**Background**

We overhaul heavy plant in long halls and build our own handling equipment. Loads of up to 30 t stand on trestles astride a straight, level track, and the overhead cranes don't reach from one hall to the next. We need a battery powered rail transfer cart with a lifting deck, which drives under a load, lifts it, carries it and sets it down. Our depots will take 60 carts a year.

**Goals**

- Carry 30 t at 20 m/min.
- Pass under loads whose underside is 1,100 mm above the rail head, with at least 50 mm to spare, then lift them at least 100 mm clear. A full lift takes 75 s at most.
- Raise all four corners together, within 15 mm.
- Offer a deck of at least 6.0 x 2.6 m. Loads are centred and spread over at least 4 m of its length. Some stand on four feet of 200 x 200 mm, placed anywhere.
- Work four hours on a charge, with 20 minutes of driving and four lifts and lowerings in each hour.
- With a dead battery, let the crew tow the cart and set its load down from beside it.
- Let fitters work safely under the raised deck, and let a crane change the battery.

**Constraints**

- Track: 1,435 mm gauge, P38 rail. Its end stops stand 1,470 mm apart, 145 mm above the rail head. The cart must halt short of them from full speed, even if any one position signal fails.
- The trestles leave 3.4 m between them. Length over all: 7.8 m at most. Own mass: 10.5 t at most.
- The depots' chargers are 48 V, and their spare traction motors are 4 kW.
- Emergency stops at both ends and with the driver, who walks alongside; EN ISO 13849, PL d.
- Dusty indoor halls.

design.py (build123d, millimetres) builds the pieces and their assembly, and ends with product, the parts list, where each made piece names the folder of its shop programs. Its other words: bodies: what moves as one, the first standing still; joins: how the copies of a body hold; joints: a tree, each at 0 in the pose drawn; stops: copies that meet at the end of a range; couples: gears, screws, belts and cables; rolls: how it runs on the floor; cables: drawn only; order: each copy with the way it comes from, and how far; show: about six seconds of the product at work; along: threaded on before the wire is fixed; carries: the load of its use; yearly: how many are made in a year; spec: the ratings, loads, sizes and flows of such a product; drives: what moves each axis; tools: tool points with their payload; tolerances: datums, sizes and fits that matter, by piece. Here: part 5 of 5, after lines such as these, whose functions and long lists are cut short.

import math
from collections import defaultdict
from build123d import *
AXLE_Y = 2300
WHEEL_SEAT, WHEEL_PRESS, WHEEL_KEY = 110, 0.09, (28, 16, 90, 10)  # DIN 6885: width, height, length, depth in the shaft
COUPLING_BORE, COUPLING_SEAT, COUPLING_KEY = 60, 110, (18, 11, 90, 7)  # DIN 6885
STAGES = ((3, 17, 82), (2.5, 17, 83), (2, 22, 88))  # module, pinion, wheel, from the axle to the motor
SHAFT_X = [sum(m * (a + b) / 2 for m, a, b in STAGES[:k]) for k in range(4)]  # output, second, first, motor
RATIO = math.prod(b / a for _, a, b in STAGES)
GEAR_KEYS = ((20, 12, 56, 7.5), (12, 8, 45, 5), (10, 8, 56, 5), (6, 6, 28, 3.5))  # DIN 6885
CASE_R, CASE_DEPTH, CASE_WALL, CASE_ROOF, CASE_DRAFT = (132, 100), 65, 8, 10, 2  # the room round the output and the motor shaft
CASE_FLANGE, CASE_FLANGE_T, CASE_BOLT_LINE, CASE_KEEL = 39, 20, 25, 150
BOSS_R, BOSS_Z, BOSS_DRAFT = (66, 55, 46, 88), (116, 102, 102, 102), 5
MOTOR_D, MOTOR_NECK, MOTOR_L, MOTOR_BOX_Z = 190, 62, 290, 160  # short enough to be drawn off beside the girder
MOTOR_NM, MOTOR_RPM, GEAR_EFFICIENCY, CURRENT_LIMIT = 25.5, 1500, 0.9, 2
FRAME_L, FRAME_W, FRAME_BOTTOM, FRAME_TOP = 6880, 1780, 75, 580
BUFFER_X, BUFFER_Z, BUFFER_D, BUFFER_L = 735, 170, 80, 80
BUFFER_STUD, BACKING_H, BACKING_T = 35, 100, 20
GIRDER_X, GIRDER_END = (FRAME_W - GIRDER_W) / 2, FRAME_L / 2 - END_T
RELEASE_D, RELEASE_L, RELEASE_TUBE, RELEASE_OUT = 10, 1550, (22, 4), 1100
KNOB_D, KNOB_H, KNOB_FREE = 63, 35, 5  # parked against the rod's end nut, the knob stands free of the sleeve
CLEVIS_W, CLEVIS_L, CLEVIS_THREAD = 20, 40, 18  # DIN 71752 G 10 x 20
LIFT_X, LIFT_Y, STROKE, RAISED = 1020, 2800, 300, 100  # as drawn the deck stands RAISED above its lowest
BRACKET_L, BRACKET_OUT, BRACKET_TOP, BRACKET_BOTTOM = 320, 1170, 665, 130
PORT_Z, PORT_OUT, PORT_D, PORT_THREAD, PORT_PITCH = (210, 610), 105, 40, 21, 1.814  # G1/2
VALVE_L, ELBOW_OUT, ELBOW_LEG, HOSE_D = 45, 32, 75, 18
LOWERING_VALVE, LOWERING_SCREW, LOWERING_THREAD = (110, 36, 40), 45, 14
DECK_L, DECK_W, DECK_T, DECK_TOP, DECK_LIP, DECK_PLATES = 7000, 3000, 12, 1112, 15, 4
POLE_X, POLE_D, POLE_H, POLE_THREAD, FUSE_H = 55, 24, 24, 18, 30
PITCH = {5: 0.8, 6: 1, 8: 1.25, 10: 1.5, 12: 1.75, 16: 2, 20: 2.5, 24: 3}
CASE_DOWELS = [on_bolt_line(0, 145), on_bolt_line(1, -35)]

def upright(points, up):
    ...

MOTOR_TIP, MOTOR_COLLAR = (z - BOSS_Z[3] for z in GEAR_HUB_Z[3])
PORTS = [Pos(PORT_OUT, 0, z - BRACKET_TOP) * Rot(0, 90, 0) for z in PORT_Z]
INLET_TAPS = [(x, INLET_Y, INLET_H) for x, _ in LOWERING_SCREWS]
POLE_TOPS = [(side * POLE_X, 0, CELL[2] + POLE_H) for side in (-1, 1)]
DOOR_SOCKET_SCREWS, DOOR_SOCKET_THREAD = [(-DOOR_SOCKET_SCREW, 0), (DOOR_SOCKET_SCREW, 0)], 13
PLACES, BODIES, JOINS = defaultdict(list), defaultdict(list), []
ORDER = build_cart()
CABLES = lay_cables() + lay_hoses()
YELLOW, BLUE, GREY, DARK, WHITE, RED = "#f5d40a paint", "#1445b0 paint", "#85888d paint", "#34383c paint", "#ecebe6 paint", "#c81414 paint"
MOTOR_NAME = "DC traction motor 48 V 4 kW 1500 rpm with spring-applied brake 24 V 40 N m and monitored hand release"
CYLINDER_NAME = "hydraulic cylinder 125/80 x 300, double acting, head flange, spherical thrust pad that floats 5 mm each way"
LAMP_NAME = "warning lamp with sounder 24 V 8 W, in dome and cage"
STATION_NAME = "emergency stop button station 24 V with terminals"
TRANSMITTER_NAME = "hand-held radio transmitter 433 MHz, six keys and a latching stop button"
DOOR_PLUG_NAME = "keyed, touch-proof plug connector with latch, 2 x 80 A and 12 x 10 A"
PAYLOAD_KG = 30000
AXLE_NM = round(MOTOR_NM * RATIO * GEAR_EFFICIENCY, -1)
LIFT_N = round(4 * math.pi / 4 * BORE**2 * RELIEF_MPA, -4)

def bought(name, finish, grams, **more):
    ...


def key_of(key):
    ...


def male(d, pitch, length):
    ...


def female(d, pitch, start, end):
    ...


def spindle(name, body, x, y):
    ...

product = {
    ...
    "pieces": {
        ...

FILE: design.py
        "Valve screw": {"bought": "ISO4762 M6x50"},
        "Hanger screw": {"bought": "ISO4762 M6x16"},
        "Unit screw": {"bought": "ISO4762 M5x10"},
        "Switch screw": {"bought": "ISO4762 M5x40"},
        "Door screw": {"bought": "ISO7380 M6x12"},
        "Clinch nut": {"bought": "CLINCH M6"},
        "Standoff": {"bought": "STANDOFF M6x12"},
        "Dowel": {"bought": "ISO2338 10x30"},
        "O-ring": {"bought": "ORING 85x3"},
        "Wheel key": key_of(WHEEL_KEY),
        "Coupling key": key_of(COUPLING_KEY),
        "Output wheel key": key_of(GEAR_KEYS[0]),
        "Second wheel key": key_of(GEAR_KEYS[1]),
        "First wheel key": key_of(GEAR_KEYS[2]),
        "Pinion key": key_of(GEAR_KEYS[3]),
        "Keeper screw": {"bought": "ISO10642 M12x30"},
        "Hatch screw": {"bought": "ISO10642 M8x20"},
        "Hatch plug": {"bought": "ISO4026 M12x12"},
        "Wheel bearing inner ring": bought("spherical roller bearing 22220, 100 x 180 x 46", "steel", 1500),
        "Wheel bearing outer ring": bought("spherical roller bearing 22220, 100 x 180 x 46", "steel", 3400),
        "Output bearing inner ring": bought("cylindrical roller bearing NJ 1013, 65 x 100 x 18", "steel", 150),
        "Output bearing outer ring": bought("cylindrical roller bearing NJ 1013, 65 x 100 x 18", "steel", 290),
        "Second bearing inner ring": bought("cylindrical roller bearing NJ 307 E, 35 x 80 x 21", "steel", 140),
        "Second bearing outer ring": bought("cylindrical roller bearing NJ 307 E, 35 x 80 x 21", "steel", 320),
        "First bearing inner ring": bought("ball bearing 6206, 30 x 62 x 16", "steel", 65),
        "First bearing outer ring": bought("ball bearing 6206, 30 x 62 x 16", "steel", 135),
        "Wheel seal": bought("radial shaft seal DIN 3760 120 x 150 x 12 NBR", "black rubber", 105, material="rubber NBR"),
        "Output seal": bought("radial shaft seal DIN 3760 65 x 85 x 10 NBR", "black rubber", 35, material="rubber NBR"),
        "Grease nipple": bought("grease nipple DIN 71412 C M10x1, 90 degrees", "zinc steel", 14, threads=[male(10, 1, 5.5)]),
        "Oil plug": bought("screw plug DIN 910 M16x1.5 with seal", "zinc steel", 35, threads=[male(16, 1.5, 12)]),
        "Breather plug": bought("filler and breather plug M16x1.5", "brass", 45, threads=[male(16, 1.5, 12)]),
        "Gear coupling": bought("crowned gear coupling with spacer, 2800 N m, bores 60", "blackened steel", 19000),
        "Motor frame": bought(MOTOR_NAME, "#5b6770 paint", 34000),
        "Motor armature": bought(MOTOR_NAME, "steel", 16000, threads=[female(8, 1.25, (0, 0, MOTOR_TIP + 1), (0, 0, MOTOR_TIP + 20))]),
        "Brake magnet": bought(MOTOR_NAME, "zinc steel", 6000),
        "Brake disc": bought(MOTOR_NAME, "blackened steel", 700),
        "Clevis": bought("clevis DIN 71752 G 10 x 20, M10", "zinc steel", 75, threads=[female(RELEASE_D, PITCH[RELEASE_D], (0, 0, CLEVIS_L), (0, 0, CLEVIS_L / 2))]),
        "Release rod": {"bought": f"ROD M{RELEASE_D}x{RELEASE_L}"},
        "Release knob": bought("star knob DIN 6336, 63 mm, steel hub tapped M10 through", "black plastic", 90, threads=[female(RELEASE_D, PITCH[RELEASE_D], (0, 0, 0), (0, 0, KNOB_H))]),
        "Cylinder barrel": bought(CYLINDER_NAME, BLUE, 46000, threads=[female(PORT_THREAD, PORT_PITCH, port.position, (port * Pos(0, 0, -16)).position) for port in PORTS]),
        "Cylinder rod": bought(CYLINDER_NAME, "chrome", 32000),
        "Holding valve": bought("vented pilot-operated check valve G1/2, 25 MPa, pilot ratio 4.5", "zinc steel", 260, threads=[male(PORT_THREAD, PORT_PITCH, 13), female(PORT_THREAD, PORT_PITCH, (0, 0, VALVE_L), (0, 0, VALVE_L - 16))]),
        "Hose elbow": bought("swivel hose elbow G1/2", "zinc steel", 240, threads=[male(PORT_THREAD, PORT_PITCH, 13)]),
        "Pilot elbow": bought("swivel hose elbow G1/2 with G1/4 branch", "zinc steel", 280, threads=[male(PORT_THREAD, PORT_PITCH, 13)]),
        "Power pack": bought("hydraulic power pack 48 V DC 3 kW, 15 L/min, relief 10 MPa, 25 L tank, 24 V solenoid valve", "#5b6770 paint", 62000),
        "Flow divider": bought("four-section gear flow divider with 12 MPa phasing relief and anti-cavitation valves, and return manifold", "aluminium", 12000,
                               threads=[female(6, 1, (x, y, z), (x, y, z - LOWERING_THREAD)) for x, y, z in INLET_TAPS]),
        "Lowering valve": bought("counterbalance valve 60 L/min, set to 17.5 MPa, pilot ratio 3, in a flanged body", "aluminium", 700),
        "Hand pump": bought("hydraulic hand pump 25 cm3, relief 10 MPa, with closed-centre 4/3 selector and telescopic lever", "#5b6770 paint", 5500),
        "Buffer": bought("polyurethane crane buffer JHQ-A-2, 80 x 80, M16 stud", "#ee2a3c plastic", 550, threads=[male(16, 2, BUFFER_STUD)]),
        "Eye bolt": bought("lifting eye bolt DIN 580 M24", "zinc steel", 870, threads=[male(24, 3, 36)]),
        "Cell": bought("maintenance-free valve-regulated lead-acid traction battery cell, gel, 2 V 300 Ah", "#3a3d40 plastic", 18500, threads=[female(10, 1.5, (x, y, z), (x, y, z - POLE_THREAD)) for x, y, z in POLE_TOPS]),
        "Pole screw": bought("insulated pole screw M10", "black plastic", 20, threads=[male(10, 1.5, POLE_THREAD - 3)]),
        "Battery fuse": bought("battery terminal fuse 250 A 58 V, M10", "black plastic", 90, threads=[male(10, 1.5, POLE_THREAD - 3)]),
        "Battery plug": bought("battery connector DIN 43589 160 A 48 V, socket and plug", "black plastic", 700),
        "Conduit bush": bought("conduit end bush 60", "black plastic", 10, material="PA6"),
        "Sleeve bush": bought("conduit end bush 70", "black plastic", 12, material="PA6"),
        "Main switch": bought("battery main switch 48 V 200 A, 32 mm mounting", "#ee2a3c plastic", 250, threads=[male(32, 1.5, 16)]),
        "Main fuse": bought("fuse 200 A 80 V in its holder", "black plastic", 200),
        "Charge fuse": bought("fuse 50 A 80 V in its holder", "black plastic", 180),
        "Control fuse": bought("fuse 10 A 80 V in its holder", "black plastic", 90),
        "Pump contactor": bought("DC contactor 48 V 150 A, coil 24 V", "black plastic", 650),
        "Line contactor": bought("DC contactor 48 V 150 A, coil 24 V", "black plastic", 650),
        "Motor controller": bought("DC motor controller 48 V 275 A with field and brake outputs", "aluminium", 1700),
        "Converter": bought("DC-DC converter 48 V to 24 V 10 A, fused", "aluminium", 400),
        "Radio receiver": bought("radio remote receiver 24 V, 6 channels and two stop relays, EN ISO 13849 PL d", "orange plastic", 350),
        "Relay module": bought("interlock relay module 24 V, 8 relays", "#2f7d4f plastic", 450),
        "Safety relay": bought("two-channel safety relay 24 V, force-guided contacts 6 A, monitored reset", "yellow plastic", 300),
        "Terminal strip": bought("terminal strip with control fuses, 24 V 10 A", "light grey plastic", 250),
        "Cable entry": bought("cable entry plate with 16 strain-relief grommets", "black plastic", 280),
        "Door gasket": bought("self-adhesive EPDM foam gasket, 2.5 mm", "black rubber", 20, material="foam"),
        "Door socket": bought(DOOR_PLUG_NAME, "light grey plastic", 110, threads=[female(6, 1, (x, y, 0), (x, y, DOOR_SOCKET_THREAD)) for x, y in DOOR_SOCKET_SCREWS]),
        "Door plug": bought(DOOR_PLUG_NAME, "black plastic", 100),
        "Stop button": bought("emergency stop button 22 mm, 40 mm mushroom, twist release, 24 V", "#ee2a3c plastic", 60, threads=[male(22, 1, 16)]),
        "Key switch": bought("key switch 22 mm, 24 V, with a spring-return third position", "black plastic", 60, threads=[male(22, 1, 16)]),
        "Aerial": bought("stub aerial 433 MHz, 22 mm mounting", "black plastic", 50, threads=[male(22, 1, 16)]),

        "Pendant socket": bought("pendant socket 14 pole with bridging cap, 22 mm mounting", "zinc steel", 50, threads=[male(22, 1, 16)]),
        "Charging socket": bought("touch-proof charging socket 48 V 50 A with pilot contact and cap", "light grey plastic", 120, threads=[male(32, 1.5, 16)]),
        "Box vent": bought("vent and drain plug M32x1.5", "light grey plastic", 30, threads=[male(32, 1.5, 12)]),
        "Panel nut": bought("lock nut M22x1", "zinc steel", 10, threads=[female(22, 1, (0, 0, 0), (0, 0, 5))]),
        "Socket nut": bought("lock nut M32x1.5", "zinc steel", 22, threads=[female(32, 1.5, (0, 0, 0), (0, 0, 6))]),
        "Stop station": bought(STATION_NAME, "light grey plastic", 600),
        "Station button": bought(STATION_NAME, "#ee2a3c plastic", 30),
        "Transmitter holder": bought("wall holder for a hand-held transmitter", "black plastic", 120),
        "Transmitter": bought(TRANSMITTER_NAME, "orange plastic", 350),
        "Transmitter stop": bought(TRANSMITTER_NAME, "#ee2a3c plastic", 30),
        "Lamp base": bought(LAMP_NAME, "#7d8672 paint", 700),
        "Lamp lens": bought(LAMP_NAME, "#c81414 plastic", 150),
        "Lamp dome": bought(LAMP_NAME, "clear", 300),
        "Lamp cage": bought(LAMP_NAME, "white paint", 150),
        "Proximity switch": bought("inductive proximity switch 24 V, 20 mm range, NO and NC outputs, M12 plug", "orange plastic", 130),
        "Final limit switch": bought("roller lever limit switch EN 50041, 24 V, two positive-opening contacts", "#5b6770 paint", 280),
    },
    "bodies": {"chassis": BODIES["chassis"], **BODIES},
    # Welds are MAG fillet and butt welds. Screws without a lock nut in running gear, reducer and lift are set with threadlocker,
    # and the gear case's joint with liquid sealant; neither is listed
    "joins": JOINS,
    # The gear case's halves are reamed together for their dowels, and stay a numbered pair. Each is then bored from its joint face and these two holes.
    "tolerances": {
        **{half: {"datums": [[-CASE_R[0] - CASE_WALL, 0, 0], *([x, y, CASE_FLANGE_T / 2] for x, y in upright(CASE_DOWELS, up))]}
           for half, up in (("Motor case half", 1), ("Bearer case half", -1))},
        "together": [["Motor case half", "Bearer case half"]],
    },
    "joints": [
        spindle("travel", "driven axle", 0, -AXLE_Y),
        spindle("right idle", "right idle wheel", GIRDER_X, AXLE_Y),
        spindle("left idle", "left idle wheel", -GIRDER_X, AXLE_Y),
        spindle("second shaft", "second shaft", 0, SHAFT_X[1] - AXLE_Y),
        spindle("first shaft", "first shaft", 0, SHAFT_X[2] - AXLE_Y),
        spindle("motor", "rotor", BOSS_Z[3] + MOTOR_L / 2, SHAFT_X[3] - AXLE_Y),
        {"name": "lift", "type": "slide", "on": "chassis", "moves": "deck", "at": [LIFT_X, LIFT_Y, BRACKET_TOP], "axis": [0, 0, 1], "range": [-RAISED, STROKE - RAISED]},
    ],
    "stops": [{"joint": "lift", "at": end, "between": ["Cylinder rod-1", "Cylinder barrel-1"]} for end in (-RAISED, STROKE - RAISED)],
    "couples": [
        {"follows": "second shaft", "drive": "travel", "ratio": -STAGES[0][2] / STAGES[0][1], "between": ["Second shaft-1", "Output wheel-1"]},
        {"follows": "first shaft", "drive": "second shaft", "ratio": -STAGES[1][2] / STAGES[1][1], "between": ["First shaft-1", "Second wheel-1"]},
        {"follows": "motor", "drive": "first shaft", "ratio": -STAGES[2][2] / STAGES[2][1], "between": ["Motor pinion-1", "First wheel-1"]},
    ],
    "rolls": {"along": [0, 1, 0], "wheels": [["travel", "Wheel-1"], ["travel", "Wheel-2"], ["right idle", "Wheel-3"], ["left idle", "Wheel-4"]], "driven_by": "travel"},
    "drives": [
        {"joint": "travel", "by": ["Motor frame-1", "Motor armature-1"], "rated": AXLE_NM, "peak": CURRENT_LIMIT * AXLE_NM, "speed": round(6 * MOTOR_RPM / RATIO), "brake": True},
        {"joint": "lift", "by": ["Cylinder barrel-1", "Cylinder rod-1"], "rated": LIFT_N, "peak": LIFT_N, "speed": 5, "brake": True},
    ],
    # A foot of over 3 t stands on the hatch, or over a beam or joist.
    "tools": [{"on": "Hatch-1", "at": [0, 0, DECK_TOP], "payload_kg": PAYLOAD_KG}],
    "carries": [{"on": ["Deck plate-1", "Middle deck plate-1", "Middle deck plate-2", "Deck plate-2"], "newtons": round(9.81 * PAYLOAD_KG)}],
    # Rails: 48 V, floating, from 24 cells (300 Ah) through a 250 A fuse on the pole, the battery plug, the main switch and a 200 A fuse, in 35 mm2 leads.
    # 24 V 10 A from the converter, whose 2.5 mm2 lead starts at the 10 A control fuse.
    # Charging: 10 mm2 leads from the socket, through the 50 A charge fuse, to the battery's side of the main switch; the cart charges while it is off.
    # Traction motor: 100 A, limited to 200 A at the start; armature leads and field cable from the motor controller, behind the line contactor.
    # Brake: 24 V, released by the controller's brake output through its own cable, in which the hand release's contact bars driving while the knob is drawn up.
    # Pump motor: 80 A, from the pump contactor, behind the line contactor. Valve: 24 V from the relay module.
    # Lift and travel switches: inputs of the relay module, the far ones through the far stop station. Lamps: 24 V from the terminal strip.
    # Stop chain, two channels into the safety relay: key switch, all four fixed stop buttons, final limit switch, and the receiver's stop relays, which open
    # on the transmitter's stop button or 0.5 s after its signal is lost. A pendant, plugged in, puts its own stop button in the receiver's place.
    # The safety relay feeds the line contactor's coil and, apart from it, the relay module, and so pump contactor, valve and the controller's enable:
    # each motor is cut in two places and the brake falls, whichever relay, key or contactor sticks.
    # Radio receiver and pendant socket work the relay module, which bars lifting during travel and all motion during charging.
    # Each end has a slow and a stop switch, each over a steel strip of its own that runs on to the track's end; they begin 2000 and 500 before the buffers touch.
    # Their NC outputs allow full speed and travel that way, so a dead switch or a broken lead slows or stops. Speed is halved too while the deck is raised.
    # 350 before the buffers touch, a ramp 40 above the rail trips the final limit switch; the key's third position bridges it for backing off. The loaded cart brakes
    # in 215 from full speed and in 80 from half speed, with 0.3 s of delay, so with any one of the three switches failed it stands short of the buffers.
    # The upper lift switch stops the pump as the flag leaves it, and is set to do so 15 before the stroke's end. After the lower one the pump runs on for 4 s:
    # every piston lands on its barrel's floor, a late one through the divider's phasing valves, so each lift starts level, and the lowered deck stands on steel.
    # Oil, up: pump, valve, the lowering valve's check, flow divider, holding valves, piston sides; the rod sides return through the manifold.
    # Oil, down: the valve feeds the rod sides. Under 30 t, 1.8 MPa there opens the holding valves (2.2 with the load 0.3 m off centre), but the lowering valve
    # on the divider's common port only yields at 3. So all four stand open before the deck moves, and the divider meters four full sections at 8.6 MPa.
    # Without power: the hand pump draws from the tank, and its selector feeds either line past the shut solenoid valve.
    # Control cables have several cores, and are tied into bundles between conduits and glands; lugs and ties are not drawn
    "cables": CABLES,
    "order": ORDER,
    "show": [
        {"move": {"lift": -RAISED}, "seconds": 0.8},
        {"move": {"travel": -360}, "seconds": 1.6},
        {"move": {"lift": STROKE - RAISED}, "seconds": 1.4},
        {"light": True, "seconds": 0.3},
        {"move": {"travel": 0}, "seconds": 1.6},
        {"move": {"lift": 0}, "seconds": 1},
    ],
    "spec": {"size": [DECK_W, DECK_L + 2 * (FRAME_L / 2 + BUFFER_L - DECK_L / 2), DECK_TOP], "grams": 9_000_000, "volts": 48, "watts": 4000},
}
